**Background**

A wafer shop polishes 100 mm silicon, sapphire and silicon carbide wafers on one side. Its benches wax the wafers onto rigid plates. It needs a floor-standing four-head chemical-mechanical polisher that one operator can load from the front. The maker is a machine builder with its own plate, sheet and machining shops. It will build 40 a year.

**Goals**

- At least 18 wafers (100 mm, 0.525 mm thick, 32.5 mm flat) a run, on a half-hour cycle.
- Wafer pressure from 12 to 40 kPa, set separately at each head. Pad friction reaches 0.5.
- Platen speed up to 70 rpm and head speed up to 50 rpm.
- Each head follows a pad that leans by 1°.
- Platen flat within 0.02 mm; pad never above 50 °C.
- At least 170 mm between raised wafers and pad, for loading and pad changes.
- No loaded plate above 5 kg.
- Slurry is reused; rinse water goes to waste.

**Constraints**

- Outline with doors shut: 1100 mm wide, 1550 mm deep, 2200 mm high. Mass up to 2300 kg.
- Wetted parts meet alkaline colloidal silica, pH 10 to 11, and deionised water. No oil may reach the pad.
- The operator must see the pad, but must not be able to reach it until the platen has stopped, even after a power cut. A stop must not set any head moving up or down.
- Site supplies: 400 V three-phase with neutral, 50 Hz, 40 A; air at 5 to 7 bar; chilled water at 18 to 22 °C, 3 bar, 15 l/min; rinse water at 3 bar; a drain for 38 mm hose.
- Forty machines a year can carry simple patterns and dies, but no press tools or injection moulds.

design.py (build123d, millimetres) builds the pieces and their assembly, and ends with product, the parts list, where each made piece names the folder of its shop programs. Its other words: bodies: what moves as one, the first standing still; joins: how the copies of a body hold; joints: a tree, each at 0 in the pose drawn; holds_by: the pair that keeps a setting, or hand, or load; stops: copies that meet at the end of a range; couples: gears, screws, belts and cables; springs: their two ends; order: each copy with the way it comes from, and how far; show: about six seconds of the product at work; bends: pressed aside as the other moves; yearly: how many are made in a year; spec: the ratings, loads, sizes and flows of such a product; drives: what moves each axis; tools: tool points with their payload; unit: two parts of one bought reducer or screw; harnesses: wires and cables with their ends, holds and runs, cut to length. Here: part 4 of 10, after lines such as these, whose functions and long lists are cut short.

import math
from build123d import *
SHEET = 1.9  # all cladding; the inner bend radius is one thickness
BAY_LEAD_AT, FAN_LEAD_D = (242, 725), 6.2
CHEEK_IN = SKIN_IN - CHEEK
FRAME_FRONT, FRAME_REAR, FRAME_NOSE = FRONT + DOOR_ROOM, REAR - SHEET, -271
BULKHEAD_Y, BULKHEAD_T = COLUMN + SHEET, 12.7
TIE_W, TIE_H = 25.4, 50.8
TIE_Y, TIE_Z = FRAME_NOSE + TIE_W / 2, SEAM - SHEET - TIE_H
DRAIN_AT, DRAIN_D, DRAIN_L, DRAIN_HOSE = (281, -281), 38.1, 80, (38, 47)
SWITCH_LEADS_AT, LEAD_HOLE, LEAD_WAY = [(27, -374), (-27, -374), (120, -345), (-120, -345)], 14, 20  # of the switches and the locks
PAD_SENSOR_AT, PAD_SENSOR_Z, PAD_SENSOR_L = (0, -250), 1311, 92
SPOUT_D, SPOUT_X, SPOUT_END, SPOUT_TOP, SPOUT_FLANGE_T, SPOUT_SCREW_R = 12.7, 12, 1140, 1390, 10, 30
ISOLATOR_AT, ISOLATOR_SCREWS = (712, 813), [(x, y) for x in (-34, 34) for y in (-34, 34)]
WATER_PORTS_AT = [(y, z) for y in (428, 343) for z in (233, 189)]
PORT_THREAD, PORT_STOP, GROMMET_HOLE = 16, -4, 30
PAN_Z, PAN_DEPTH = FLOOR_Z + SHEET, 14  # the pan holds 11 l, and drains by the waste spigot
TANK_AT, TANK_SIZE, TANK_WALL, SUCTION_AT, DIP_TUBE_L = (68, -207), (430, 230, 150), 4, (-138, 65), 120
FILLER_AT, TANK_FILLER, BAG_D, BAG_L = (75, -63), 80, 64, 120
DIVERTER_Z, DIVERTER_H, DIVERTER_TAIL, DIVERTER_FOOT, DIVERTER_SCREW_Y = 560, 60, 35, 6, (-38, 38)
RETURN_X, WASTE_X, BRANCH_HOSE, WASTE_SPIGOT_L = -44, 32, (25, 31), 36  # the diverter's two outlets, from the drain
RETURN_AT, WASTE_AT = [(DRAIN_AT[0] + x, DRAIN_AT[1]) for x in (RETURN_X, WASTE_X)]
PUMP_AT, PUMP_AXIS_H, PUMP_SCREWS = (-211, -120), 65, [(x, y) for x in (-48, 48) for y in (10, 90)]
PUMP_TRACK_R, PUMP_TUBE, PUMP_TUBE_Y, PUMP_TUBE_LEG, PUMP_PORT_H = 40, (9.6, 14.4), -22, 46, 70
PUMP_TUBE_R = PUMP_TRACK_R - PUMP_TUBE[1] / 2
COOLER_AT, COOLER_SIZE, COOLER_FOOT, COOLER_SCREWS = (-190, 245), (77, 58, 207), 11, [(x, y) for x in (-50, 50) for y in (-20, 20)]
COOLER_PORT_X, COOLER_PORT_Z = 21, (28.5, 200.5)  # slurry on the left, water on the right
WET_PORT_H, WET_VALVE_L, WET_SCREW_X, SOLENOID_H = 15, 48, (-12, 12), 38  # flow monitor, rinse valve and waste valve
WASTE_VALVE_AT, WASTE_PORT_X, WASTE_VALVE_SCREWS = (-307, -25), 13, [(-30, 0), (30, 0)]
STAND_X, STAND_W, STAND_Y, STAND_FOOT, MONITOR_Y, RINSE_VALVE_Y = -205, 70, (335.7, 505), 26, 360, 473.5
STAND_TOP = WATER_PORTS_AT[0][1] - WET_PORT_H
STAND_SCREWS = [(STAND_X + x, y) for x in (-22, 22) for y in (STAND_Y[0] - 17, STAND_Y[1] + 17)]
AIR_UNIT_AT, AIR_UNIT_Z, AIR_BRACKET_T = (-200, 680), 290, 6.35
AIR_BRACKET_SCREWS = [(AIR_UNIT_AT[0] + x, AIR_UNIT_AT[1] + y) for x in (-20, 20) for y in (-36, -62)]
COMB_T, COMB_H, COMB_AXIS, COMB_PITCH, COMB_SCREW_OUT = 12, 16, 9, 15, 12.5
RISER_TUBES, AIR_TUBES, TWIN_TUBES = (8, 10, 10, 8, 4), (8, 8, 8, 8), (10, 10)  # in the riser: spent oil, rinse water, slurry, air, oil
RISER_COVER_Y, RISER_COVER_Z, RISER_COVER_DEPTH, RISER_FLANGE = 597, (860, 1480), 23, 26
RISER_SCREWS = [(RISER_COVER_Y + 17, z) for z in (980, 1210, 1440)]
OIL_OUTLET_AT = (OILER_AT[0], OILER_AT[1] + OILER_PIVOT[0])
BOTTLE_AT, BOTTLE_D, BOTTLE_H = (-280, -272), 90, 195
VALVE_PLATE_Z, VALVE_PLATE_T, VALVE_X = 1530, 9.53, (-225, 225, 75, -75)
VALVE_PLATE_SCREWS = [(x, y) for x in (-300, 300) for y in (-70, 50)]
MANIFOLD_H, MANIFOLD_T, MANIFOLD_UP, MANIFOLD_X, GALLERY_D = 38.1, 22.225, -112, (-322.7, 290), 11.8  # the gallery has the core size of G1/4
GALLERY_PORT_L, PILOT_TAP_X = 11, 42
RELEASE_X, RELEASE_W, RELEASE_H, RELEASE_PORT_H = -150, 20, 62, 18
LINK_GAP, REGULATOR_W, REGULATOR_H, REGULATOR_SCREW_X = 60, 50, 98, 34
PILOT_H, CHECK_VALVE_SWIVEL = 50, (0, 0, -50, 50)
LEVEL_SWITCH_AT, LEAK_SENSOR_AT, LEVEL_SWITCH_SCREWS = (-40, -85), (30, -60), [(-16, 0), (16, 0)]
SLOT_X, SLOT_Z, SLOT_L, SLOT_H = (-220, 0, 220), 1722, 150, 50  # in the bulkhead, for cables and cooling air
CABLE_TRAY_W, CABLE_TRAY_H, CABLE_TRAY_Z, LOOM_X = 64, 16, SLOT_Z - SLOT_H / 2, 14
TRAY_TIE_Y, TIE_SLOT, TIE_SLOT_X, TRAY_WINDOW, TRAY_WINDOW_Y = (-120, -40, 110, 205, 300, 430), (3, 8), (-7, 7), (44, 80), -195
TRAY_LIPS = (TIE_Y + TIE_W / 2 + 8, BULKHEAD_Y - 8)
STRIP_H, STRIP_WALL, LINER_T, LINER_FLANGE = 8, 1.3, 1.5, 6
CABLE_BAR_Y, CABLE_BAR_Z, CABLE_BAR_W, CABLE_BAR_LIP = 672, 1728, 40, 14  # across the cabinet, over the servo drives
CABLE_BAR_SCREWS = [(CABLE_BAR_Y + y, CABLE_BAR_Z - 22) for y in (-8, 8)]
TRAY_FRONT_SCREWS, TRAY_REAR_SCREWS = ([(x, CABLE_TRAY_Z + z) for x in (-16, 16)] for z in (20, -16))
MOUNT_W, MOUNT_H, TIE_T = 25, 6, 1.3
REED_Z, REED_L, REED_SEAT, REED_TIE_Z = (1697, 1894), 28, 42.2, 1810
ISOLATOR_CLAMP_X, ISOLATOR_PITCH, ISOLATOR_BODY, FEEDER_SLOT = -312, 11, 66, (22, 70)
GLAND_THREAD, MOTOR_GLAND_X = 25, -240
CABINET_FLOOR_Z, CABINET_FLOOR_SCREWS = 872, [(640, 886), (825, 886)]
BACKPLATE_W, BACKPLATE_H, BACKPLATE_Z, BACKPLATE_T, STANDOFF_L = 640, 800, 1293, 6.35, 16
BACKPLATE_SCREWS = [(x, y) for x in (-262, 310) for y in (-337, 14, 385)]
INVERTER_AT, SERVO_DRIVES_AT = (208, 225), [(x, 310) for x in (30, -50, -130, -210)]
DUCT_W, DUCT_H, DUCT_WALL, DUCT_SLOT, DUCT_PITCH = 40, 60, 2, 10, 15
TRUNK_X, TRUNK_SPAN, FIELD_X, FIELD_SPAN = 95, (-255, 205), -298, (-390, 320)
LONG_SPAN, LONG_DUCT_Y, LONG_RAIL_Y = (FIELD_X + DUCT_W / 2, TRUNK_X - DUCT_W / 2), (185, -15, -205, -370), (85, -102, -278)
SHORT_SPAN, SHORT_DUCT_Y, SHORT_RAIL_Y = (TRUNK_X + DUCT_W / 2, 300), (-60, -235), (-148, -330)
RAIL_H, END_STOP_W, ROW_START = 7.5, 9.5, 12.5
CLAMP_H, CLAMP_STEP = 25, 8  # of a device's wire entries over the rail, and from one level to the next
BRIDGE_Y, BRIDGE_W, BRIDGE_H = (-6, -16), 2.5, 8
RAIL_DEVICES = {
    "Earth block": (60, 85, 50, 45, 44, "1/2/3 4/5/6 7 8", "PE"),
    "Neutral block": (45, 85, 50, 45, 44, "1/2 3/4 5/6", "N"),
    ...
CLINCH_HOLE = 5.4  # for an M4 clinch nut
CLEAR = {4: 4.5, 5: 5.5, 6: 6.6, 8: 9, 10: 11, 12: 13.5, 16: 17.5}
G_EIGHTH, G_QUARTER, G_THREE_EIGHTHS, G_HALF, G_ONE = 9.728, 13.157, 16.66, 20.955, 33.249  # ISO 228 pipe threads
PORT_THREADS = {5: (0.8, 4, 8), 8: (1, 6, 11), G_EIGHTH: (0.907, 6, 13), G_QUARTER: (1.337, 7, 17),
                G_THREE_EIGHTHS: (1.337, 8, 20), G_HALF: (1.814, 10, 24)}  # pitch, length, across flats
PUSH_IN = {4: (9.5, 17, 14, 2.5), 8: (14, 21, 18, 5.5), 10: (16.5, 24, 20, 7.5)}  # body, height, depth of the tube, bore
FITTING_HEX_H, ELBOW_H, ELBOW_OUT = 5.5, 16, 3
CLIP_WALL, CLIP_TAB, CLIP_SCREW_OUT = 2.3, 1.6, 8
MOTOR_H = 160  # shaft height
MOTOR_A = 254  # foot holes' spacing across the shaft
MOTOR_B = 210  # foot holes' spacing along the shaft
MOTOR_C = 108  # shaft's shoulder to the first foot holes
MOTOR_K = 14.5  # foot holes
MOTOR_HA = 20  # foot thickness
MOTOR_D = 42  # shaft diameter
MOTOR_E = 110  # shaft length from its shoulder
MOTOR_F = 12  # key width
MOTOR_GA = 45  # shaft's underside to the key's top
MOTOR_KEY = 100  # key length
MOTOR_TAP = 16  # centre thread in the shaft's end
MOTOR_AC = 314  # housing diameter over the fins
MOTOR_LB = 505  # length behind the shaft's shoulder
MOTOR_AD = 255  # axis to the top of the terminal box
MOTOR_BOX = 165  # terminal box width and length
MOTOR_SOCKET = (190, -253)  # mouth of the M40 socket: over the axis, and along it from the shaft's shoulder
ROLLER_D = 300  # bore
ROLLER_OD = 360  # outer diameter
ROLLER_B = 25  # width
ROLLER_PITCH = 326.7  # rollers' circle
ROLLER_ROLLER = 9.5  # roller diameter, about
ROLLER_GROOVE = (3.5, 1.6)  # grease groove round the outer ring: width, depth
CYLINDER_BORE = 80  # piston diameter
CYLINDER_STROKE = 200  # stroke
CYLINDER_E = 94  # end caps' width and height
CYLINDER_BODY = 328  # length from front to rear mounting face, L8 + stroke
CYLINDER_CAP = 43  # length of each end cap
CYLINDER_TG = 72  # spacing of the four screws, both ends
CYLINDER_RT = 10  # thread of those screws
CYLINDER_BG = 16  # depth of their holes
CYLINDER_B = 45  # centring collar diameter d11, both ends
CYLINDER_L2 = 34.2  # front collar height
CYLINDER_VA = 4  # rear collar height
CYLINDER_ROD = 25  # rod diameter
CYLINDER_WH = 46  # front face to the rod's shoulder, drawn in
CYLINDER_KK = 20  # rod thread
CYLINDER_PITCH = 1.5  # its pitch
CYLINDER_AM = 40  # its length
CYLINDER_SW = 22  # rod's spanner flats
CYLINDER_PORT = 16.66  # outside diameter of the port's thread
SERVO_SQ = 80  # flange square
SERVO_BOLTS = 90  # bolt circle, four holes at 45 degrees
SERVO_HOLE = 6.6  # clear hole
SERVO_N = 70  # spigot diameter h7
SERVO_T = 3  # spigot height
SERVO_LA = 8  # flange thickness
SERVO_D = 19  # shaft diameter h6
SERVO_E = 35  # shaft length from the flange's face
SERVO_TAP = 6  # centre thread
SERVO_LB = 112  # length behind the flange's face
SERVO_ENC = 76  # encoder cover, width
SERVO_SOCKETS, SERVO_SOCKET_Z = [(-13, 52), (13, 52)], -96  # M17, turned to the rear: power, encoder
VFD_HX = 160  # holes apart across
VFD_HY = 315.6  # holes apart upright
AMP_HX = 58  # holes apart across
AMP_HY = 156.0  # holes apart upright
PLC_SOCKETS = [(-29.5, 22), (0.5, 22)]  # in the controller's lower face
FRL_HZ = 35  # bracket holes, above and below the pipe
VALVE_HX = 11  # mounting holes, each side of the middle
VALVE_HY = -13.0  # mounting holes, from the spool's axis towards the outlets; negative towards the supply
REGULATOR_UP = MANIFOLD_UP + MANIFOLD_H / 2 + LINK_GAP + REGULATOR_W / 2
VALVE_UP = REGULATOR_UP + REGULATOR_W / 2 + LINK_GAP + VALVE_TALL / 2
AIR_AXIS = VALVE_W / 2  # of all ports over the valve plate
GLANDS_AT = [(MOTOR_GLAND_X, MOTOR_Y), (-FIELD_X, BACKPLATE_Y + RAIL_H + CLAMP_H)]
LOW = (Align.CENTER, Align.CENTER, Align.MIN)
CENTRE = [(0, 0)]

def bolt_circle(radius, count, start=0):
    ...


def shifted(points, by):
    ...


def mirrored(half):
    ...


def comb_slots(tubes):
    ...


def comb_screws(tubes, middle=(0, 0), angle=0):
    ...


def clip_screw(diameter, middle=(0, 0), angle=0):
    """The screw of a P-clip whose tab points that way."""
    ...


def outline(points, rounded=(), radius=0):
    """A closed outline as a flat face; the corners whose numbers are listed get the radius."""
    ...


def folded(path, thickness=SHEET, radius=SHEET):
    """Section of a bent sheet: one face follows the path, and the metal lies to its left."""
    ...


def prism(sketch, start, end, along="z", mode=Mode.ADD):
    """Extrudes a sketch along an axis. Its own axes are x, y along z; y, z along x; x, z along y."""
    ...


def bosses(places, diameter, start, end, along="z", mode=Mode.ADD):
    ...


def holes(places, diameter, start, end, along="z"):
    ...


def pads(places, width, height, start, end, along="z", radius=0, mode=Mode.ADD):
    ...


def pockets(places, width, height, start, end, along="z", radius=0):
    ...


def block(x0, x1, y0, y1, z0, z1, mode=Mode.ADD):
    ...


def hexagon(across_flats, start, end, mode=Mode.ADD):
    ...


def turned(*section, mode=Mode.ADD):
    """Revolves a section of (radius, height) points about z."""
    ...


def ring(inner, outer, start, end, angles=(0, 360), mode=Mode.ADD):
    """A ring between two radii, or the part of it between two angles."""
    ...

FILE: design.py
def make_water_port():
    with BuildPart() as port:
        hexagon(19, 0, 6)
        turned((0, -24), (PORT_THREAD / 2, -24), (PORT_THREAD / 2, 16), (6.5, 16), (6.5, 18), (8, 18), (8, 20), (0, 20))
        holes(CENTRE, PUSH_IN[10][3], -24, 20)
        holes(CENTRE, 10, -24, PORT_STOP)
        holes(CENTRE, 10, 0, 20)
    return port.part


def make_air_inlet():
    with BuildPart() as inlet:
        hexagon(22, 0, 10)
        turned((0, -24), (PORT_THREAD / 2, -24), (PORT_THREAD / 2, 22), (6, 24), (6, 28), (7.5, 29), (7.5, 34), (6, 35), (6, 42), (0, 42))
        holes(CENTRE, PUSH_IN[8][3], -24, 42)
        holes(CENTRE, 8, -24, PORT_STOP)
        holes(CENTRE, 8, 0, 42)
    return inlet.part


def make_grommet(cable=0):
    neck = GROMMET_HOLE / 2
    with BuildPart() as grommet:
        turned((cable / 2, 0), (11, 0), (12, 3), (16.5, 3), (18, 0), (neck, 0), (neck, -SHEET), (17, -SHEET), (neck - 0.5, -5), (12, -5), (11, -1), (cable / 2, -1))
    return grommet.part


# ======== Fittings: each seats on z = 0 with its thread toward -z; a side outlet points along x ========

def fitting_stud(size):
    _, length, across_flats = PORT_THREADS[size]
    hexagon(across_flats, 0, FITTING_HEX_H)
    bosses(CENTRE, size, -length, 0)


def side_outlet(tube, height, side=1):
    body, reach, depth, bore = PUSH_IN[tube]
    end = side * (reach + ELBOW_OUT)
    bosses([(0, height)], body, 0, end - side * 2.5, "x")
    bosses([(0, height)], body - 2, 0, end, "x")  # release collar
    holes([(0, height)], tube, end - side * depth, end, "x")
    holes([(0, height)], bore, 0, end, "x")


def make_connector(size, tube):
    body, reach, depth, bore = PUSH_IN[tube]
    with BuildPart() as connector:
        fitting_stud(size)
        bosses(CENTRE, body, 0, reach - 2.5)
        bosses(CENTRE, body - 2, 0, reach)  # release collar
        holes(CENTRE, tube, reach - depth, reach)
        holes(CENTRE, bore, -PORT_THREADS[size][1], reach)
    return connector.part


def make_elbow(size, tube, height=ELBOW_H, sides=(1,)):
    """With both sides it is a branch tee."""
    body, _, _, bore = PUSH_IN[tube]
    with BuildPart() as elbow:
        fitting_stud(size)
        bosses(CENTRE, body + 1, FITTING_HEX_H, height + body / 2 + 0.5)
        for side in sides:
            side_outlet(tube, height, side)
        holes(CENTRE, bore + 0.3, -PORT_THREADS[size][1], height + bore / 2 + 0.3)
    return elbow.part


def make_double_banjo():
    with BuildPart() as banjo:
        fitting_stud(G_THREE_EIGHTHS)
        turned((0, FITTING_HEX_H), (12, FITTING_HEX_H), (12, 26), (8, 28), (8, PILOT_H + 6), (0, PILOT_H + 6))
        hexagon(13, PILOT_H + 6, PILOT_H + 11)
        side_outlet(8, ELBOW_H)
        side_outlet(4, PILOT_H)
        holes(CENTRE, 8, -PORT_THREADS[G_THREE_EIGHTHS][1], PILOT_H + 3)
    return banjo.part


def make_check_valve():
    """Keeps the air under the piston unless the release valve pilots it open with line pressure."""
    top = PILOT_H - ELBOW_H
    with BuildPart() as valve:
        fitting_stud(G_THREE_EIGHTHS)
        bosses(CENTRE, 24, FITTING_HEX_H, top - 7)
        hexagon(19, top - 7, top)
        side_outlet(8, ELBOW_H)
        holes(CENTRE, 8, -PORT_THREADS[G_THREE_EIGHTHS][1], ELBOW_H + 4)
        holes(CENTRE, 5, top - 6, top)
    return valve.part


def make_exhaust_throttle():
    with BuildPart() as throttle:
        fitting_stud(G_EIGHTH)
        bosses(CENTRE, 12, FITTING_HEX_H, 16)  # sintered silencer
        hexagon(8, 16, 19)
        bosses(CENTRE, 4, 19, 26)
        pockets(CENTRE, 4, 0.8, 24.5, 26)
        holes(CENTRE, 5.5, -PORT_THREADS[G_EIGHTH][1], 13)
    return throttle.part


def make_spout_elbow():
    """Its socket's floor lies on the spout's end, at z = 0."""
    collet = SPOUT_D / 2 - 0.06
    with BuildPart() as elbow:
        turned((collet, -21), (9, -21), (9, -18.5), (10.25, -18.5), (10.25, ELBOW_H + 1), (0, ELBOW_H + 1), (0, 0), (collet, 0))
        side_outlet(10, ELBOW_H / 2)
        holes(CENTRE, 9, 0, ELBOW_H / 2 + 4)
    return elbow.part


def make_blanking_plug():
    with BuildPart() as plug:
        turned((0, 0), (2, 0), (2, 20), (3.5, 20), (3.5, 26), (0, 26))
    return plug.part


def make_p_clip(diameter):
    """The line runs along y over the origin."""
    axis, screw = diameter / 2 + CLIP_WALL, clip_screw(diameter)
    with BuildPart() as clip:
        bosses([(0, axis)], 2 * axis - 0.2, -7, 7, "y")
        pads([(screw[0] / 2 + 2, 0)], screw[0] + 8, 12, 0, CLIP_TAB, radius=3)
        holes([(0, axis)], diameter, -7, 7, "y")
        holes([screw], 5.3, 0, CLIP_TAB)
    return clip.part


def make_comb(tubes):
    """Tubes snap into its keyholes; they run along y."""
    screws = comb_screws(tubes)
    with BuildPart() as comb:
        pads([(0, COMB_H / 2)], 2 * screws[0][0] + 14, COMB_H, -COMB_T / 2, COMB_T / 2, "y", 1.5)
        for x, tube in zip(comb_slots(tubes), tubes):
            holes([(x, COMB_AXIS)], tube, -COMB_T, COMB_T, "y")
            block(x - 0.4 * tube, x + 0.4 * tube, -COMB_T, COMB_T, COMB_AXIS, COMB_H, Mode.SUBTRACT)
        holes(screws, CLEAR[5], 0, COMB_H)
    return comb.part


def make_riser_comb():
    return make_comb(RISER_TUBES)


def make_air_comb():
    return make_comb(AIR_TUBES)


def make_twin_comb():
    return make_comb(TWIN_TUBES)


def make_riser_cover():
    """Shuts the tubes off from the electrical cabinet; a leak runs out below its floor."""
    face, notch = RISER_COVER_DEPTH - CHEEK_IN, OIL_OUTLET_AT[1]
    with BuildPart() as cover:
        prism(folded([(-CHEEK_IN, RISER_COVER_Y + RISER_FLANGE), (-CHEEK_IN, RISER_COVER_Y), (face, RISER_COVER_Y), (face, BULKHEAD_Y + BULKHEAD_T + 1)]), *RISER_COVER_Z)
        block(-CHEEK_IN, 10 - CHEEK_IN, RISER_COVER_Y, RISER_COVER_Y + RISER_FLANGE, notch - 7, notch + 42, Mode.SUBTRACT)  # the oil line comes in
        holes(RISER_SCREWS, CLEAR[5], -CHEEK_IN, face, "x")
    return cover.part


# ======== Water and slurry ========

def stand_unit_screws():
    return [*[(STAND_X + x, MONITOR_Y) for x in WET_SCREW_X], *[(STAND_X, RINSE_VALVE_Y + y) for y in WET_SCREW_X]]


def make_valve_stand():
    (front, rear), under = STAND_Y, STAND_TOP - SHEET
    with BuildPart() as stand:
        prism(folded([(front - STAND_FOOT, PAN_Z), (front, PAN_Z), (front, under), (rear, under), (rear, PAN_Z), (rear + STAND_FOOT, PAN_Z)]),
              STAND_X - STAND_W / 2, STAND_X + STAND_W / 2, "x")
        holes([*STAND_SCREWS, *stand_unit_screws()], CLEAR[4], PAN_Z, STAND_TOP)
        holes([clip_screw(10, (STAND_X, WATER_PORTS_AT[3][1]), -90)], CLINCH_HOLE, front - SHEET, front, "y")
    return stand.part


def wet_body():
    """A body with a G1/4 port at each end of x and two M4 underneath."""
    half = WET_VALVE_L / 2
    pads(CENTRE, WET_VALVE_L, 30, 0, 2 * WET_PORT_H, radius=3)
    holes([(0, WET_PORT_H)], 8, -half, half, "x")
    for side in (-1, 1):
        holes([(0, WET_PORT_H)], G_QUARTER, side * (half - 9), side * half, "x")
    holes([(x, 0) for x in WET_SCREW_X], 4, 0, 8)


def solenoid(foot):
    """The coil on a valve's top; its lead leaves upward."""
    pads(CENTRE, 30, 30, foot, foot + SOLENOID_H, radius=4)
    hexagon(12, foot + SOLENOID_H, foot + SOLENOID_H + 4)


def make_flow_monitor():
    with BuildPart() as monitor:
        wet_body()
        pads(CENTRE, 40, 28, 2 * WET_PORT_H, 2 * WET_PORT_H + 28, radius=4)
        bosses([(0, 2 * WET_PORT_H + 16)], 12, 20, 32, "x")  # M12 socket
    return monitor.part


def make_rinse_valve():
    with BuildPart() as valve:
        wet_body()
        solenoid(2 * WET_PORT_H)
    return valve.part


def make_waste_valve():
    """The pump delivers at -y. At rest the way leads to the spout, on -x; switched, to the waste port, on +x."""
    half, outlets = WET_VALVE_L / 2, [(-WASTE_PORT_X, WET_PORT_H), (WASTE_PORT_X, WET_PORT_H)]
    with BuildPart() as valve:
        pads(CENTRE, 70, 20, 0, 4, radius=3)
        pads(CENTRE, WET_VALVE_L, WET_VALVE_L, 0, 2 * WET_PORT_H, radius=1)
        solenoid(2 * WET_PORT_H)
        holes([(0, WET_PORT_H)], G_QUARTER, -half, 9 - half, "y")
        holes(outlets, G_QUARTER, half - 9, half, "y")
        holes([(0, WET_PORT_H)], 7.5, -half, 0, "y")
        holes(outlets, 7.5, 0, half, "y")
        holes([(0, WET_PORT_H)], 8.5, -WASTE_PORT_X - 5, 5, "x")
        holes(WASTE_VALVE_SCREWS, CLEAR[4], 0, 4)
    return valve.part


def make_slurry_tank():
    length, width, height = TANK_SIZE
    with BuildPart() as tank:
        pads(CENTRE, length, width, 0, height, radius=14)
        pockets(CENTRE, length - 2 * TANK_WALL, width - 2 * TANK_WALL, TANK_WALL, height - TANK_WALL, radius=10)
        holes([(RETURN_AT[0] - TANK_AT[0], RETURN_AT[1] - TANK_AT[1])], BAG_D, height - TANK_WALL, height)
        holes([FILLER_AT], TANK_FILLER, height - TANK_WALL, height)
        holes([SUCTION_AT], PORT_THREAD + 0.5, height - TANK_WALL, height)
    return tank.part


def make_tank_lid():
    neck = TANK_FILLER / 2
    with BuildPart() as lid:
        turned((0, -10), (neck - 1, -10), (neck, -TANK_WALL), (neck, 0), (neck + 6, 0), (neck + 6, 3), (neck - 3, 3), (neck - 4, -7), (0, -7))
        pads(CENTRE, TANK_FILLER - 20, 6, -7, 8, radius=3)  # grip
    return lid.part


def make_filter_bag():
    """It hangs by its collar in the tank's return hole; all slurry that comes back passes it."""
    neck = BAG_D / 2 - 0.2
    with BuildPart() as bag:
        turned((0, -BAG_L), (neck - 6, -BAG_L), (neck, -TANK_WALL), (neck, 0), (neck + 6, 0), (neck + 6, 2), (neck - 2, 2), (neck - 8, 2 - BAG_L), (0, 2 - BAG_L))
    return bag.part


def diverter_screws():
    return [(y, DIVERTER_H / 2) for y in DIVERTER_SCREW_Y]


def make_drain_diverter():
    """At rest the basin drains to waste; only while slurry is pumped is it switched to the tank."""
    wall, middle, outlets = CHEEK_IN - DRAIN_AT[0], DIVERTER_H / 2, [(RETURN_X, 0), (WASTE_X, 0)]
    with BuildPart() as valve:
        pads([(0, middle)], 56, DIVERTER_H, -66, wall, "x", 6)
        pads([(0, middle)], 92, 40, wall - DIVERTER_FOOT, wall, "x", 6)
        pads([(0, middle)], 68, 72, -146, -66, "x", 10)  # actuator
        bosses(CENTRE, DRAIN_D, DIVERTER_H, DIVERTER_H + DIVERTER_TAIL)
        bosses(outlets, BRANCH_HOSE[0] + 0.1, -DIVERTER_TAIL, 0)
        holes(CENTRE, 30, middle, DIVERTER_H + DIVERTER_TAIL)
        holes(outlets, 20, -DIVERTER_TAIL, middle)
        holes([(0, middle)], 25, -16, WASTE_X + 11, "x")
        holes(diverter_screws(), CLEAR[5], wall - DIVERTER_FOOT, wall, "x")
    return valve.part


def make_strainer():
    """The dip tube's end lies at z = 0."""
    with BuildPart() as strainer:
        turned((0, -12), (15, -12), (15, 0), (8, 2), (8, 14), (5, 14), (5, 0), (3.75, 0), (3.75, -2), (13, -2), (13, -10), (0, -10))
        with Locations((0, 0, -6)):
            with PolarLocations(14, 18):
                Box(4, 1, 7, mode=Mode.SUBTRACT)
    return strainer.part


def cooler_ports(*sides):
    return [(side * COOLER_PORT_X, z) for side in sides for z in COOLER_PORT_Z]

def make_slurry_cooler():  # slurry runs down and water up between its plates; each side's channels are drawn as one room
    width, depth, height = COOLER_SIZE
    middle = COOLER_FOOT + height / 2
    with BuildPart() as cooler:
        pads(CENTRE, width + 39, depth, 0, 4, radius=5)
        pads(CENTRE, width - 40, depth, 4, COOLER_FOOT)
        pads([(0, middle)], width, height, -depth / 2, depth / 2, "y", 17)
        pockets([(-COOLER_PORT_X, middle), (COOLER_PORT_X, middle)], 26, height - 8, 12 - depth / 2, depth / 2 - 4, "y", 13)
        holes(cooler_ports(-1, 1), G_QUARTER, -depth / 2, 12 - depth / 2, "y")
        holes(COOLER_SCREWS, CLEAR[4], 0, 4)
    return cooler.part


def make_pump_case():
    axis, ports = [(0, PUMP_AXIS_H)], [(-PUMP_TUBE_R, PUMP_TUBE_Y), (PUMP_TUBE_R, PUMP_TUBE_Y)]
    (_, _, depth, bore), top = PUSH_IN[10], PUMP_AXIS_H + PUMP_PORT_H
    with BuildPart() as case:
        block(-58, 58, 0, 100, 0, 4)
        block(-36, 36, 0, 4, 4, PUMP_AXIS_H)
        bosses(axis, 104, -44, 0, "y")  # pump head
        bosses(axis, 70, 0, 150, "y")  # gear motor
        bosses(ports, PUMP_TUBE[1] + 6, PUMP_AXIS_H, top)  # push-in ports
        holes(ports, PUMP_TUBE[1], PUMP_AXIS_H, PUMP_AXIS_H + PUMP_TUBE_LEG)
        holes(ports, bore, PUMP_AXIS_H, top)
        holes(ports, 10, top - depth, top)
        holes(axis, 2 * PUMP_TRACK_R + 0.1, -36, -8, "y")
        holes(axis, 12.1, -8, 60, "y")
        holes(PUMP_SCREWS, CLEAR[4], 0, 4)
    return case.part


def make_pump_tube():
    """Drawn round; the rollers pinch it shut against the track."""
    with BuildPart() as tube:
        with BuildLine(Plane.XZ) as way:
            Line((PUMP_TUBE_R, PUMP_TUBE_LEG), (PUMP_TUBE_R, 0))
            ThreePointArc((PUMP_TUBE_R, 0), (0, -PUMP_TUBE_R), (-PUMP_TUBE_R, 0))
            Line((-PUMP_TUBE_R, 0), (-PUMP_TUBE_R, PUMP_TUBE_LEG))
        with BuildSketch(Plane(way.line @ 0, z_dir=way.line % 0)):
            Circle(PUMP_TUBE[1] / 2)
            Circle(PUMP_TUBE[0] / 2, mode=Mode.SUBTRACT)
        sweep()
    return tube.part


def make_pump_rotor():
    with BuildPart() as rotor:
        bosses(CENTRE, 12, -20, 59.9, "y")
        bosses(CENTRE, 50, -35.9, -8.1, "y")
        bosses(bolt_circle(26, 3), 20, -35, -9, "y")
    return rotor.part


# ======== Air and oil ========

def make_catch_bottle():
    """Translucent, so that the spent oil's level shows at the front door; the tube pulls out of its cap."""
    radius, shoulder, cap, (body, reach, depth, bore) = BOTTLE_D / 2, BOTTLE_H - 30, BOTTLE_H - 18, PUSH_IN[8]
    with BuildPart() as bottle:
        turned((0, 0), (radius - 4, 0), (radius, 4), (radius, shoulder), (30, cap - 2), (30, cap), (33, cap), (33, BOTTLE_H), (0, BOTTLE_H),
               (0, BOTTLE_H - 3), (28.5, BOTTLE_H - 3), (28.5, cap - 3), (radius - 1.5, shoulder - 1), (radius - 1.5, 5), (radius - 5, 1.5), (0, 1.5))
        bosses(CENTRE, body, BOTTLE_H, BOTTLE_H + reach)
        holes(CENTRE, 8, BOTTLE_H + reach - depth, BOTTLE_H + reach)
        holes(CENTRE, bore, cap, BOTTLE_H + reach)
        holes([(18, 0)], 2, cap, BOTTLE_H)  # vent
    return bottle.part


def make_air_bracket():
    x, face = AIR_UNIT_AT
    with BuildPart() as bracket:
        prism(folded([(face - 74, PAN_Z), (face, PAN_Z), (face, AIR_UNIT_Z + FRL_HZ + 12)], AIR_BRACKET_T, 8), x - 30, x + 30, "x")
        holes(AIR_BRACKET_SCREWS, CLEAR[4], PAN_Z, PAN_Z + AIR_BRACKET_T)
        holes([(x, AIR_UNIT_Z + z) for z in (-FRL_HZ, FRL_HZ)], 6, face - AIR_BRACKET_T, face, "y")
    return bracket.part


def manifold_ports():
    """One for each head, one for the release valve and, in the middle, one for the pressure switch."""
    return [(x, AIR_AXIS) for x in (*VALVE_X, RELEASE_X, 0)]


def manifold_pilots():
    return [(x + PILOT_TAP_X, 0) for x in VALVE_X]


def manifold_screws():
    return [(x, MANIFOLD_UP - 12) for x in (-270, -35, 190)]


def manifold_section():
    """Extruded with its gallery."""
    with BuildSketch() as section:
        RectangleRounded(MANIFOLD_H, MANIFOLD_T, 1, align=(Align.CENTER, Align.MIN))
        with Locations((0, AIR_AXIS)):
            Circle(GALLERY_D / 2, mode=Mode.SUBTRACT)
    return section.sketch


def make_air_manifold():
    (inlet, end), top = MANIFOLD_X, MANIFOLD_H / 2
    with BuildPart() as manifold:
        prism(manifold_section(), inlet, end, "x")
        holes([(0, AIR_AXIS)], G_QUARTER, inlet, inlet + GALLERY_PORT_L, "x")  # G1/4
        holes([(0, AIR_AXIS)], G_QUARTER, end - GALLERY_PORT_L, end, "x")  # G1/4, plugged
        holes(manifold_ports(), GALLERY_D, 0, top, "y")
        holes(manifold_ports(), G_QUARTER, top - GALLERY_PORT_L, top, "y")
        holes(manifold_pilots(), 5, AIR_AXIS, MANIFOLD_T)  # M5
        holes(shifted(manifold_screws(), (0, -MANIFOLD_UP)), CLEAR[4], 0, MANIFOLD_T)
    return manifold.part


def make_gallery_plug():
    with BuildPart() as plug:
        fitting_stud(G_QUARTER)
    return plug.part


def valve_screws():
    return [(x + side * VALVE_HX, VALVE_UP + VALVE_HY) for x in VALVE_X for side in (-1, 1)]


def regulator_screws():
    return [(x + side * REGULATOR_SCREW_X, REGULATOR_UP) for x in VALVE_X for side in (-1, 1)]


def make_valve_plate():
    with BuildPart() as plate:
        pads(CENTRE, 630, 270, 0, VALVE_PLATE_T, radius=6)
        holes(VALVE_PLATE_SCREWS, CLEAR[6], 0, VALVE_PLATE_T)
        holes([*valve_screws(), *regulator_screws(), *manifold_screws()], 4, 0, VALVE_PLATE_T)
    return plate.part


def make_regulator():
    """The air passes along y."""
    half = REGULATOR_W / 2
    with BuildPart() as regulator:
        pads(CENTRE, 2 * REGULATOR_SCREW_X + 16, 24, 0, 3, radius=4)
        pads(CENTRE, REGULATOR_W, REGULATOR_W, 0, REGULATOR_H, radius=3)
        pockets(CENTRE, 30, 16, REGULATOR_H - 1, REGULATOR_H)  # display
        bosses([(0, REGULATOR_H - 18)], 12, half, half + 12, "y")  # M12 socket
        holes([(0, AIR_AXIS)], 7, -half, half, "y")
        for side in (-1, 1):
            holes([(0, AIR_AXIS)], G_QUARTER, side * (half - 10), side * half, "y")  # G1/4
        holes([(-REGULATOR_SCREW_X, 0), (REGULATOR_SCREW_X, 0)], CLEAR[4], 0, 3)
    return regulator.part


def make_pressure_switch():
    with BuildPart() as switch:
        fitting_stud(G_QUARTER)
        turned((0, FITTING_HEX_H), (9.5, FITTING_HEX_H), (9.5, 42), (6, 44), (6, 54), (0, 54))  # M12 socket on top
    return switch.part


def make_release_valve():
    """Switched, it passes line pressure to its outlet on +x; at rest it vents that outlet."""
    with BuildPart() as valve:
        fitting_stud(G_QUARTER)
        pads(CENTRE, RELEASE_W, RELEASE_W, FITTING_HEX_H, 30, radius=1)
        pads(CENTRE, RELEASE_W, 26, 30, RELEASE_H, radius=3)  # coil
        holes(CENTRE, 3, -PORT_THREADS[G_QUARTER][1], FITTING_HEX_H)
        holes([(0, RELEASE_PORT_H)], 5, RELEASE_W / 2 - 6, RELEASE_W / 2, "x")
    return valve.part


# ======== Sensors and cable ways ========

def make_reed_switch():
    """It drops into a cylinder's slot, whose floor is z = 0; the lead leaves along y."""
    with BuildPart() as switch:
        pads(CENTRE, 5, REED_L, 0, 7.5, radius=1)
        pads(CENTRE, 6.8, 14, 0, 1.6)  # catches
        holes([(0, -10)], 2.5, 6, 7.5)  # clamp screw
    return switch.part


def make_pad_sensor():
    with BuildPart() as sensor:
        turned((0, 3), (5, 3), (6, 0), (PORT_THREAD / 2, 0), (PORT_THREAD / 2, PAD_SENSOR_L - 14), (6, PAD_SENSOR_L - 12), (6, PAD_SENSOR_L), (0, PAD_SENSOR_L))
    return sensor.part


def make_level_switch():
    """It feels the slurry through the tank's wall, so the tank lifts out without a plug."""
    with BuildPart() as switch:
        pads(CENTRE, 42, 12, 0, 4, radius=3)
        pads(CENTRE, 20, 12, 0, 50, radius=1)
        holes(LEVEL_SWITCH_SCREWS, CLEAR[4], 0, 4)
    return switch.part


def make_leak_sensor():
    """It sees a film of liquid in the gap under it."""
    with BuildPart() as sensor:
        pads(CENTRE, 42, 12, 0, 4, radius=3)
        pads(CENTRE, 20, 24, 0, 16, radius=3)
        pockets(CENTRE, 12, 24, 0, 1)
        holes(LEVEL_SWITCH_SCREWS, CLEAR[4], 0, 4)
    return sensor.part


def make_cable_tray():
    """Spans from the tie bar to the bulkhead's middle slot: signals on the right, the servos' cables on the left."""
    half, floor, bend = CABLE_TRAY_W / 2, CABLE_TRAY_Z, 2 * SHEET
    front, rear = TIE_Y + TIE_W / 2, BULKHEAD_Y - SHEET
    with BuildPart() as tray:
        prism(folded([(front, floor + 30), (front, floor), (rear, floor), (rear, floor - 26)]), bend - half, half - bend, "x")
        prism(folded([(-half, floor + CABLE_TRAY_H), (-half, floor), (half, floor), (half, floor + CABLE_TRAY_H)]), *TRAY_LIPS, "y")
        pockets([(side * LOOM_X + x, y) for side in (-1, 1) for x in TIE_SLOT_X for y in TRAY_TIE_Y], *TIE_SLOT, floor, floor + SHEET, radius=TIE_SLOT[0] / 2)
        pockets([(0, TRAY_WINDOW_Y)], *TRAY_WINDOW, floor, floor + SHEET, radius=TRAY_WINDOW[0] / 2)
        holes(TRAY_FRONT_SCREWS + TRAY_REAR_SCREWS, CLEAR[5], front, BULKHEAD_Y, "y")
    return tray.part


def make_edge_strip():
    """It grips a lip of the tray, whose edge lies on z = 0."""
    half = SHEET / 2
    section = mirrored([(half + STRIP_WALL, STRIP_WALL), (half + STRIP_WALL, STRIP_WALL - STRIP_H), (half - 0.02, STRIP_WALL - STRIP_H), (half - 0.02, 0)])
    with BuildPart() as strip:
        prism(outline(section), *TRAY_LIPS, "y")
        fillet(strip.edges().filter_by(Axis.Y).group_by(Axis.Z)[-1], 2)
    return strip.part


def make_slot_liner():
    """An angle strip, glued into a slot of the bulkhead from behind; the rear face lies on y = 0."""
    with BuildPart() as liner:
        for grown, start, end, mode in ((0, -BULKHEAD_T, 0, Mode.ADD), (LINER_FLANGE, 0, LINER_T, Mode.ADD), (-LINER_T, -BULKHEAD_T, LINER_T, Mode.SUBTRACT)):
            pads(CENTRE, SLOT_L + 2 * grown, SLOT_H + 2 * grown, start, end, "y", SLOT_H / 2 + grown, mode)
    return liner.part


def make_cable_bar():
    """Each servo drive's motor and encoder cables are tied to it, and it takes their weight off the plugs."""
    half, bend, tab = CABLE_BAR_W / 2, 2 * SHEET, 32
    with BuildPart() as bar:
        prism(folded([(CHEEK_IN, -tab), (CHEEK_IN, 0), (-CHEEK_IN, 0), (-CHEEK_IN, -tab)]), bend - half, half - bend, "y")
        prism(folded([(half, -CABLE_BAR_LIP), (half, 0), (-half, 0), (-half, -CABLE_BAR_LIP)]), 8 - CHEEK_IN, CHEEK_IN - 8, "x")
        pockets([(x - drive, 0) for drive, _ in SERVO_DRIVES_AT for x in TIE_SLOT_X], *TIE_SLOT, -SHEET, 0, radius=TIE_SLOT[0] / 2)
        holes(shifted(CABLE_BAR_SCREWS, (-CABLE_BAR_Y, -CABLE_BAR_Z)), CLEAR[5], -CHEEK_IN, CHEEK_IN, "x")
    return bar.part


def make_tie_mount():
    """The bundle lies along y, and the tie passes under the bridge along x."""
    with BuildPart() as mount:
        pads(CENTRE, MOUNT_W, MOUNT_W, 0, 2, radius=2)
        pads(CENTRE, 8, 12, 2, MOUNT_H)
        pockets(CENTRE, 8, 6, 2, MOUNT_H - 1.5)
    return mount.part


def make_gland(cable):
    with BuildPart() as gland:
        hexagon(30, 0, 7)
        hexagon(30, 13, 23)
        turned((0, -9), (GLAND_THREAD / 2, -9), (GLAND_THREAD / 2, 13), (14.5, 23), (13, 27), (10, 30), (0, 30))
        holes(CENTRE, 19, -9, 16)
        holes(CENTRE, cable, 16, 30)
    return gland.part


def make_edge_grommet(width, length, wall):
    """It lines an opening with round ends in a sheet that lies on z = 0."""
    with BuildPart() as grommet:
        for grown, low, high, mode in ((0, 0, SHEET, Mode.ADD), (4, -1.5, 0, Mode.ADD), (4, SHEET, SHEET + 1.5, Mode.ADD), (-2 * wall, -1.5, SHEET + 1.5, Mode.SUBTRACT)):
            if length > width:
                pads(CENTRE, width + grown, length + grown, low, high, radius=(width + grown) / 2, mode=mode)
            else:
                bosses(CENTRE, width + grown, low, high, mode=mode)
    return grommet.part


# ======== Electrical cabinet ========

def make_cabinet_floor():
    front, top = BULKHEAD_Y + BULKHEAD_T + 1, 26
    with BuildPart() as floor:
        prism(folded([(-CHEEK_IN, top), (-CHEEK_IN, 0), (CHEEK_IN, 0), (CHEEK_IN, top)]), front, FRAME_REAR - 1, "y")
        block(-CHEEK_IN, RISER_COVER_DEPTH + SHEET + 1 - CHEEK_IN, front, RISER_COVER_Y + RISER_FLANGE + 1, 0, top, Mode.SUBTRACT)  # the riser passes
        holes(shifted(CABINET_FLOOR_SCREWS, (0, -CABINET_FLOOR_Z)), CLEAR[5], -CHEEK_IN, CHEEK_IN, "x")
        holes(GLANDS_AT, GLAND_THREAD + 0.2, 0, SHEET)
        holes([BAY_LEAD_AT], LEAD_HOLE, 0, SHEET)
        pockets([(ISOLATOR_CLAMP_X, ISOLATOR_AT[0])], *FEEDER_SLOT, 0, SHEET, radius=FEEDER_SLOT[0] / 2)
    return floor.part


def inverter_screws():
    return shifted([(x * VFD_HX / 2, y * VFD_HY / 2) for x in (-1, 1) for y in (-1, 1)], INVERTER_AT)


def servo_drive_screws():
    return [(x + side * AMP_HX / 2, y + side * AMP_HY / 2) for x, y in SERVO_DRIVES_AT for side in (-1, 1)]


def fixing_places(span):
    """Of a rail or duct: 25 from each end, and 250 apart at most."""
    first, last = span[0] + 25, span[1] - 25
    steps = math.ceil((last - first) / 250)
    return [round(first + (last - first) * k / steps) for k in range(steps + 1)]


def row_screws(long_rows, short_rows):
    return [(x, y) for span, rows in ((LONG_SPAN, long_rows), (SHORT_SPAN, short_rows)) for y in rows for x in fixing_places(span)]


def rail_screws():
    return row_screws(LONG_RAIL_Y, SHORT_RAIL_Y)


def duct_screws():
    return row_screws(LONG_DUCT_Y, SHORT_DUCT_Y) + [(x, y) for x, span in ((TRUNK_X, TRUNK_SPAN), (FIELD_X, FIELD_SPAN)) for y in fixing_places(span)]


def make_backplate():
    with BuildPart() as plate:
        pads(CENTRE, BACKPLATE_W, BACKPLATE_H, -BACKPLATE_T, 0, radius=6)
        holes(BACKPLATE_SCREWS, CLEAR[8], -BACKPLATE_T, 0)
        holes(inverter_screws(), 5, -BACKPLATE_T, 0)
        holes([*servo_drive_screws(), *rail_screws(), *duct_screws()], 4, -BACKPLATE_T, 0)
    return plate.part


def make_din_rail(span):  # EN 60715, 35 x 7.5
    with BuildPart() as rail:
        prism(outline(mirrored([(13.5, 0), (13.5, RAIL_H - 1), (17.5, RAIL_H - 1), (17.5, RAIL_H), (12.5, RAIL_H), (12.5, 1)])), span[0] + 1.5, span[1] - 1.5, "x")
        holes([(x, 0) for x in fixing_places(span)], CLEAR[4], 0, 1)
    return rail.part


def rail_foot(width):
    """The hooks that take a 35 mm rail, whose face lies on z = 0."""
    pockets(CENTRE, width, 34, -5.5, 0)
    pockets(CENTRE, width, 35.2, -1.1, 0)


def clamps_of(kind):
    """Each wire entry of a rail device: its mark, and its x, side and height."""
    width, *_, upper, lower = RAIL_DEVICES[kind]
    return {mark: (width * ((k + 0.5) / len(row) - 0.5), side, CLAMP_H + (level - column.count("/") / 2) * CLAMP_STEP)
            for side, row in ((1, upper.split()), (-1, lower.split())) for k, column in enumerate(row) for level, mark in enumerate(column.split("/"))}


def make_rail_device(kind):
    width, height, depth, nose, shoulder, upper, _ = RAIL_DEVICES[kind]
    entry, clamps = min(6.5, width / len(upper.split()) - 2.4), clamps_of(kind).values()
    with BuildPart() as device:
        pads(CENTRE, width, height, -5.5, shoulder)
        pads(CENTRE, width, nose, shoulder, depth)
        rail_foot(width)
        with Locations(*[(x, side * height / 2, z) for x, side, z in clamps]):
            Box(entry, 12, entry, mode=Mode.SUBTRACT)
        holes(sorted({(x, side * (height / 2 - 6)) for x, side, _ in clamps}), entry, shoulder - 3, shoulder)  # clamp screws
        if kind.endswith("breaker"):
            pads([(0, 4)], width - 6, 8, depth, depth + 8, radius=2)  # toggle
        if kind.endswith("terminal"):
            holes([(0, y) for y in BRIDGE_Y], BRIDGE_W, depth - BRIDGE_H, depth)  # bridge shafts
        if kind == "Controller":
            pockets(PLC_SOCKETS, 17, 17, -height / 2, 1 - height / 2, "y")
    return device.part


def make_end_stop():
    with BuildPart() as stop:
        pads(CENTRE, END_STOP_W, 46, -5.5, 30)
        rail_foot(END_STOP_W)
        holes(CENTRE, 6, 22, 30)
    return stop.part


def make_terminal_bridge(ways):
    pitch = RAIL_DEVICES["Sensor terminal"][0]
    with BuildPart() as bridge:
        block(0, ways * pitch, -2, 2, 0, 3)
        bosses([((k + 0.5) * pitch, 0) for k in range(ways)], BRIDGE_W, -BRIDGE_H, 0)
    return bridge.part


def duct_slots(span):
    return [DUCT_PITCH * k for k in range(math.ceil((span[0] + DUCT_SLOT) / DUCT_PITCH), math.floor((span[1] - DUCT_SLOT) / DUCT_PITCH) + 1)]


def make_duct(span, left=(), right=()):
    """Slotted wiring duct along x; its walls are cut away where other ducts meet it from the left (+y) and right."""
    half, inner = DUCT_W / 2, DUCT_W / 2 - DUCT_WALL
    with BuildPart() as duct:
        prism(outline(mirrored([(half, 0), (half, DUCT_H), (inner - 0.6, DUCT_H), (inner - 0.6, DUCT_H - 2), (inner, DUCT_H - 2), (inner, DUCT_WALL)])), *span, "x")
        pockets([(x, 0) for x in duct_slots(span)], DUCT_SLOT, DUCT_W, 10, DUCT_H)
        if left or right:
            pockets([(x, side * half) for side, mouths in ((1, left), (-1, right)) for x in mouths], DUCT_W, 8, DUCT_WALL, DUCT_H)
        holes([(x, 0) for x in fixing_places(span)], CLEAR[4], 0, DUCT_WALL)
    return duct.part


def make_duct_cover(span):
    half, lip = DUCT_W / 2, DUCT_W / 2 - DUCT_WALL - 0.7
    with BuildPart() as cover:
        prism(outline(mirrored([(half, 1.5), (half, 0), (lip, 0), (lip, -2), (lip + 0.6, -2), (lip, -5), (lip - 1.2, -5), (lip - 1.2, 0)])), *span, "x")
    return cover.part


# ======== Catalogue units ========

def motor_helper(part):
    return part.moved(Plane(origin=(0, 0, MOTOR_H), x_dir=(0, 1, 0), z_dir=(1, 0, 0)).location)  # drawn upright, then laid on its feet


def make_motor_housing():
    front, back = -0.14 * MOTOR_AC, -MOTOR_LB + 0.4 * MOTOR_AC  # the finned part
    with BuildPart() as housing:
        with Locations((0, 0, front)):
            Cylinder(MOTOR_AC * 0.44, front - back, align=(Align.CENTER, Align.CENTER, Align.MAX))
            Cylinder(MOTOR_AC * 0.48, MOTOR_AC * 0.12, align=(Align.CENTER, Align.CENTER, Align.MAX))  # front shield
            Cylinder(MOTOR_AC * 0.46, MOTOR_AC * 0.09, align=LOW)
            Cylinder(MOTOR_AC * 0.2, -front - 1, align=LOW)  # bearing seat
        long = MOTOR_B + 3 * MOTOR_K
        with Locations((0, -MOTOR_H, -MOTOR_C - MOTOR_B / 2)):
            with Locations((MOTOR_A / 2 + 1.4 * MOTOR_K, 0, 0)):
                Box(MOTOR_A / 2 + 1.4 * MOTOR_K - 0.26 * MOTOR_AC, MOTOR_HA, long, align=(Align.MAX, Align.MIN, Align.CENTER))  # feet
            with Locations((-MOTOR_A / 2 - 1.4 * MOTOR_K, 0, 0)):
                Box(MOTOR_A / 2 + 1.4 * MOTOR_K - 0.26 * MOTOR_AC, MOTOR_HA, long, align=(Align.MIN, Align.MIN, Align.CENTER))
            with Locations((0.3 * MOTOR_AC, 0, 0), (-0.3 * MOTOR_AC, 0, 0)):
                Box(0.08 * MOTOR_AC, MOTOR_H - 0.25 * MOTOR_AC, long, align=(Align.CENTER, Align.MIN, Align.CENTER))
        with Locations(*[Location((x, -MOTOR_H, z), (90, 0, 0)) for x in (-MOTOR_A / 2, MOTOR_A / 2) for z in (-MOTOR_C, -MOTOR_C - MOTOR_B)]):
            Cylinder(MOTOR_K / 2, 3 * MOTOR_HA, mode=Mode.SUBTRACT)
        with Locations((0, MOTOR_AD - 1, front - MOTOR_BOX * 0.62)):
            Box(MOTOR_BOX, MOTOR_AD - MOTOR_AC * 0.4, MOTOR_BOX, align=(Align.CENTER, Align.MAX, Align.CENTER))  # terminal box
        with Locations((0, MOTOR_AD - 4, front - MOTOR_BOX * 0.62)):
            Box(MOTOR_BOX + 4, 8, MOTOR_BOX + 4)  # its lid
            with GridLocations(MOTOR_BOX - 10, 0.1, 2, 1):
                with Locations((0, 4, MOTOR_BOX / 2 - 5), (0, 4, 5 - MOTOR_BOX / 2)):
                    Box(6, 2, 6, mode=Mode.SUBTRACT)  # screws, sunk
        pads([(0, MOTOR_SOCKET[0])], 54, 54, MOTOR_SOCKET[1] + 20, MOTOR_SOCKET[1] + 30, radius=5)
        bosses([(0, MOTOR_SOCKET[0])], 40, MOTOR_SOCKET[1], MOTOR_SOCKET[1] + 20)
        Cylinder(MOTOR_D / 2 + 0.1, 3 * MOTOR_LB, mode=Mode.SUBTRACT)
        with Locations((0, 0, (front + back) / 2)):
            Cylinder(0.22 * MOTOR_AC + 0.5, (front - back) / 2 + 6, mode=Mode.SUBTRACT)  # the rotor's room
        with BuildSketch(Plane.XY.offset(front)):
            with PolarLocations(MOTOR_AC * 0.45, 36):
                Rectangle(MOTOR_AC * 0.1, MOTOR_AC * 0.018)
        extrude(amount=back - front)  # cooling fins
    return motor_helper(housing.part)


def make_motor_cowl():
    with BuildPart() as cowl:
        with Locations((0, 0, -MOTOR_LB)):
            Cylinder(MOTOR_AC / 2, MOTOR_AC * 0.4, align=LOW)
        fillet(cowl.edges().group_by(Axis.Z)[0], MOTOR_AC * 0.05)
        with Locations((0, 0, 3 - MOTOR_LB)):
            Cylinder(MOTOR_AC * 0.47, MOTOR_AC, align=LOW, mode=Mode.SUBTRACT)
        with BuildSketch(Plane.XY.offset(-MOTOR_LB)):
            for k in (0.36, 0.3, 0.24, 0.18, 0.12):
                Circle(MOTOR_AC * (k + 0.018))
                Circle(MOTOR_AC * (k - 0.018), mode=Mode.SUBTRACT)
            with PolarLocations(0, 3):
                Rectangle(MOTOR_AC, MOTOR_AC * 0.04, mode=Mode.SUBTRACT)  # spokes
        extrude(amount=4, mode=Mode.SUBTRACT)  # air grille
    return motor_helper(cowl.part)


def make_motor_shaft():
    with BuildPart() as shaft:
        with Locations((0, 0, MOTOR_E)):
            Cylinder(MOTOR_D / 2, MOTOR_E + MOTOR_LB - 0.1 * MOTOR_AC, align=(Align.CENTER, Align.CENTER, Align.MAX))
        chamfer(shaft.edges().group_by(Axis.Z)[-1], MOTOR_D * 0.05)
        with Locations((0, MOTOR_GA - MOTOR_D / 2, MOTOR_E / 2)):
            Box(MOTOR_F, MOTOR_D / 2, MOTOR_KEY, align=(Align.CENTER, Align.MAX, Align.CENTER))  # key
        with Locations((0, 0, MOTOR_E)):
            Cylinder(MOTOR_TAP / 2, 4 * MOTOR_TAP, mode=Mode.SUBTRACT)
        with Locations((0, 0, 0.13 * MOTOR_AC - MOTOR_LB / 2)):
            Cylinder(0.22 * MOTOR_AC, MOTOR_LB / 2 - 0.27 * MOTOR_AC)  # rotor
        with Locations((0, 0, -MOTOR_LB + 0.2 * MOTOR_AC)):
            Cylinder(MOTOR_AC * 0.1, MOTOR_AC * 0.16)  # fan
            with PolarLocations(MOTOR_AC * 0.22, 7):
                Box(MOTOR_AC * 0.28, 3, MOTOR_AC * 0.16)
    return motor_helper(shaft.part)


def roller_track(gap):
    """The rollers' V as (radius, height), that far outside their circle."""
    radius, half, middle = ROLLER_PITCH / 2 + gap, ROLLER_ROLLER / math.sqrt(2), ROLLER_B / 2
    return [(radius, 0), (radius, middle - half), (radius + half, middle), (radius, middle + half), (radius, ROLLER_B)]


def make_roller_outer_ring():
    outside, (width, depth) = ROLLER_OD / 2, ROLLER_GROOVE
    with BuildPart() as outer:
        turned(*roller_track(0.03), (outside, ROLLER_B), (outside, 0))
        chamfer(outer.edges().filter_by(GeomType.CIRCLE).group_by(SortBy.RADIUS)[-1], 1.25)
        ring(outside - depth, outside, (ROLLER_B - width) / 2, (ROLLER_B + width) / 2, mode=Mode.SUBTRACT)
        holes([(0, ROLLER_B / 2)], 2, -outside, outside, "y")  # grease holes
    return outer.part


def make_roller_inner_ring():
    """The row of crossed rollers is one ridge on this ring"""
    with BuildPart() as inner:
        turned(*roller_track(0), (ROLLER_D / 2, ROLLER_B), (ROLLER_D / 2, 0))
        chamfer(inner.edges().filter_by(GeomType.CIRCLE).group_by(SortBy.RADIUS)[0], 1.25)
    return inner.part


def make_cylinder_body():
    with BuildPart() as body:
        with Locations((0, 0, -CYLINDER_CAP / 2), (0, 0, CYLINDER_CAP / 2 - CYLINDER_BODY)):
            Box(CYLINDER_E, CYLINDER_E, CYLINDER_CAP)
        fillet(body.edges().filter_by(Axis.Z), CYLINDER_E * 0.1)
        with BuildSketch(Plane.XY.offset(-CYLINDER_CAP)):
            RectangleRounded(CYLINDER_E - 3, CYLINDER_E - 3, CYLINDER_E * 0.12)
            with PolarLocations(CYLINDER_E / 2 - 1.5, 4):
                Rectangle(6, 5.2, mode=Mode.SUBTRACT)  # sensor slots, narrow at the mouth
            with PolarLocations(CYLINDER_E / 2 - 4, 4):
                Rectangle(1.6, 7.5, mode=Mode.SUBTRACT)
        extrude(amount=2 * CYLINDER_CAP - CYLINDER_BODY)
        with Locations((0, 0, CYLINDER_L2 / 2)):
            Cylinder(CYLINDER_B / 2, CYLINDER_L2)
        with Locations((0, 0, -CYLINDER_BODY - CYLINDER_VA / 2)):
            Cylinder(CYLINDER_B / 2, CYLINDER_VA)
        with Locations((0, 0, -CYLINDER_BODY / 2)):
            Cylinder(CYLINDER_BORE / 2, CYLINDER_BODY - 2 * CYLINDER_CAP, mode=Mode.SUBTRACT)
        with Locations((0, 0, CYLINDER_L2 - CYLINDER_CAP)):
            Cylinder(CYLINDER_ROD / 2 + 0.1, 2 * CYLINDER_CAP, mode=Mode.SUBTRACT)
        for z in (0, -CYLINDER_BODY):
            with Locations((0, 0, z)):
                with GridLocations(CYLINDER_TG, CYLINDER_TG, 2, 2):
                    Cylinder(CYLINDER_RT / 2, 2 * CYLINDER_BG, mode=Mode.SUBTRACT)
        for z in (-CYLINDER_CAP / 2, CYLINDER_CAP / 2 - CYLINDER_BODY):
            with Locations(Location((0, CYLINDER_E / 2, z), (90, 0, 0))):
                Cylinder(CYLINDER_PORT / 2, 20, mode=Mode.SUBTRACT)
            with Locations(Location((CYLINDER_E * 0.3, CYLINDER_E / 2, z), (90, 0, 0))):
                Cylinder(3, 3, mode=Mode.SUBTRACT)  # cushion screw, standing proud of its recess
                Cylinder(2.2, 3)
        for z, inward in ((-CYLINDER_CAP / 2, -1), (CYLINDER_CAP / 2 - CYLINDER_BODY, 1)):  # ways from the ports to the bore
            holes([(0, z)], 8, 26, CYLINDER_E / 2, "y")
            holes([(0, 26)], 9, z - 5 * inward, z + inward * CYLINDER_CAP / 2)
    return body.part


def make_cylinder_rod():
    with BuildPart() as rod:
        with Locations((0, 0, -CYLINDER_BODY + CYLINDER_CAP + 0.1)):
            Cylinder(CYLINDER_BORE / 2 - 0.1, CYLINDER_BODY - 2 * CYLINDER_CAP - CYLINDER_STROKE - 0.2, align=LOW)  # piston
            Cylinder(CYLINDER_ROD / 2, CYLINDER_BODY - CYLINDER_CAP + CYLINDER_WH - 0.1, align=LOW)
        flat = min(7, CYLINDER_WH - CYLINDER_L2 - 0.5)
        with Locations((CYLINDER_SW, 0, CYLINDER_WH - flat / 2), (-CYLINDER_SW, 0, CYLINDER_WH - flat / 2)):
            Box(CYLINDER_SW, CYLINDER_ROD, flat, mode=Mode.SUBTRACT)  # spanner flats
        with Locations((0, 0, CYLINDER_WH + CYLINDER_AM / 2)):
            Cylinder(CYLINDER_KK / 2, CYLINDER_AM)
        chamfer(rod.edges().group_by(Axis.Z)[-1], CYLINDER_PITCH * 0.7)
    return rod.part


def make_servo_housing():
    top = (Align.CENTER, Align.CENTER, Align.MAX)
    with BuildPart() as housing:
        Box(SERVO_SQ, SERVO_SQ, SERVO_LB - 0.3 * SERVO_ENC, align=top)
        chamfer(housing.edges().filter_by(Axis.Z), 0.06 * SERVO_SQ)
        with Locations((0, 0, -SERVO_LA)):
            with PolarLocations(SERVO_BOLTS / 2, 4, 45):
                Cylinder(SERVO_HOLE, SERVO_LB, align=top, mode=Mode.SUBTRACT)  # room for the screws
                Box(15, 2 * SERVO_HOLE, SERVO_LB, align=(Align.MIN, Align.CENTER, Align.MAX), mode=Mode.SUBTRACT)
        with Locations((0, 0, 0.3 * SERVO_ENC - SERVO_LB)):
            Cylinder(SERVO_ENC / 2, 0.3 * SERVO_ENC, align=top)  # encoder cover
        with Locations((0, 0, SERVO_T / 2)):
            Cylinder(SERVO_N / 2, SERVO_T)
        with PolarLocations(SERVO_BOLTS / 2, 4, 45):
            Cylinder(SERVO_HOLE / 2, 3 * SERVO_LA, mode=Mode.SUBTRACT)
        pads(SERVO_SOCKETS, 22, 26, SERVO_SOCKET_Z + 12, SERVO_SOCKET_Z + 36, radius=4)
        bosses(SERVO_SOCKETS, 17, SERVO_SOCKET_Z, SERVO_SOCKET_Z + 12)
        with Locations((0, 0, SERVO_T)):
            Cylinder(SERVO_D / 2 + 0.1, SERVO_T + 0.8 * SERVO_LB, align=top, mode=Mode.SUBTRACT)
    return housing.part


def make_servo_shaft():
    with BuildPart() as shaft:
        with Locations((0, 0, SERVO_E)):
            Cylinder(SERVO_D / 2, SERVO_E + 0.75 * SERVO_LB, align=(Align.CENTER, Align.CENTER, Align.MAX))
        chamfer(shaft.edges().group_by(Axis.Z)[-1], SERVO_D * 0.04)
        with Locations((0, 0, SERVO_E)):
            Cylinder(SERVO_TAP / 2, 4 * SERVO_TAP, mode=Mode.SUBTRACT)
    return shaft.part
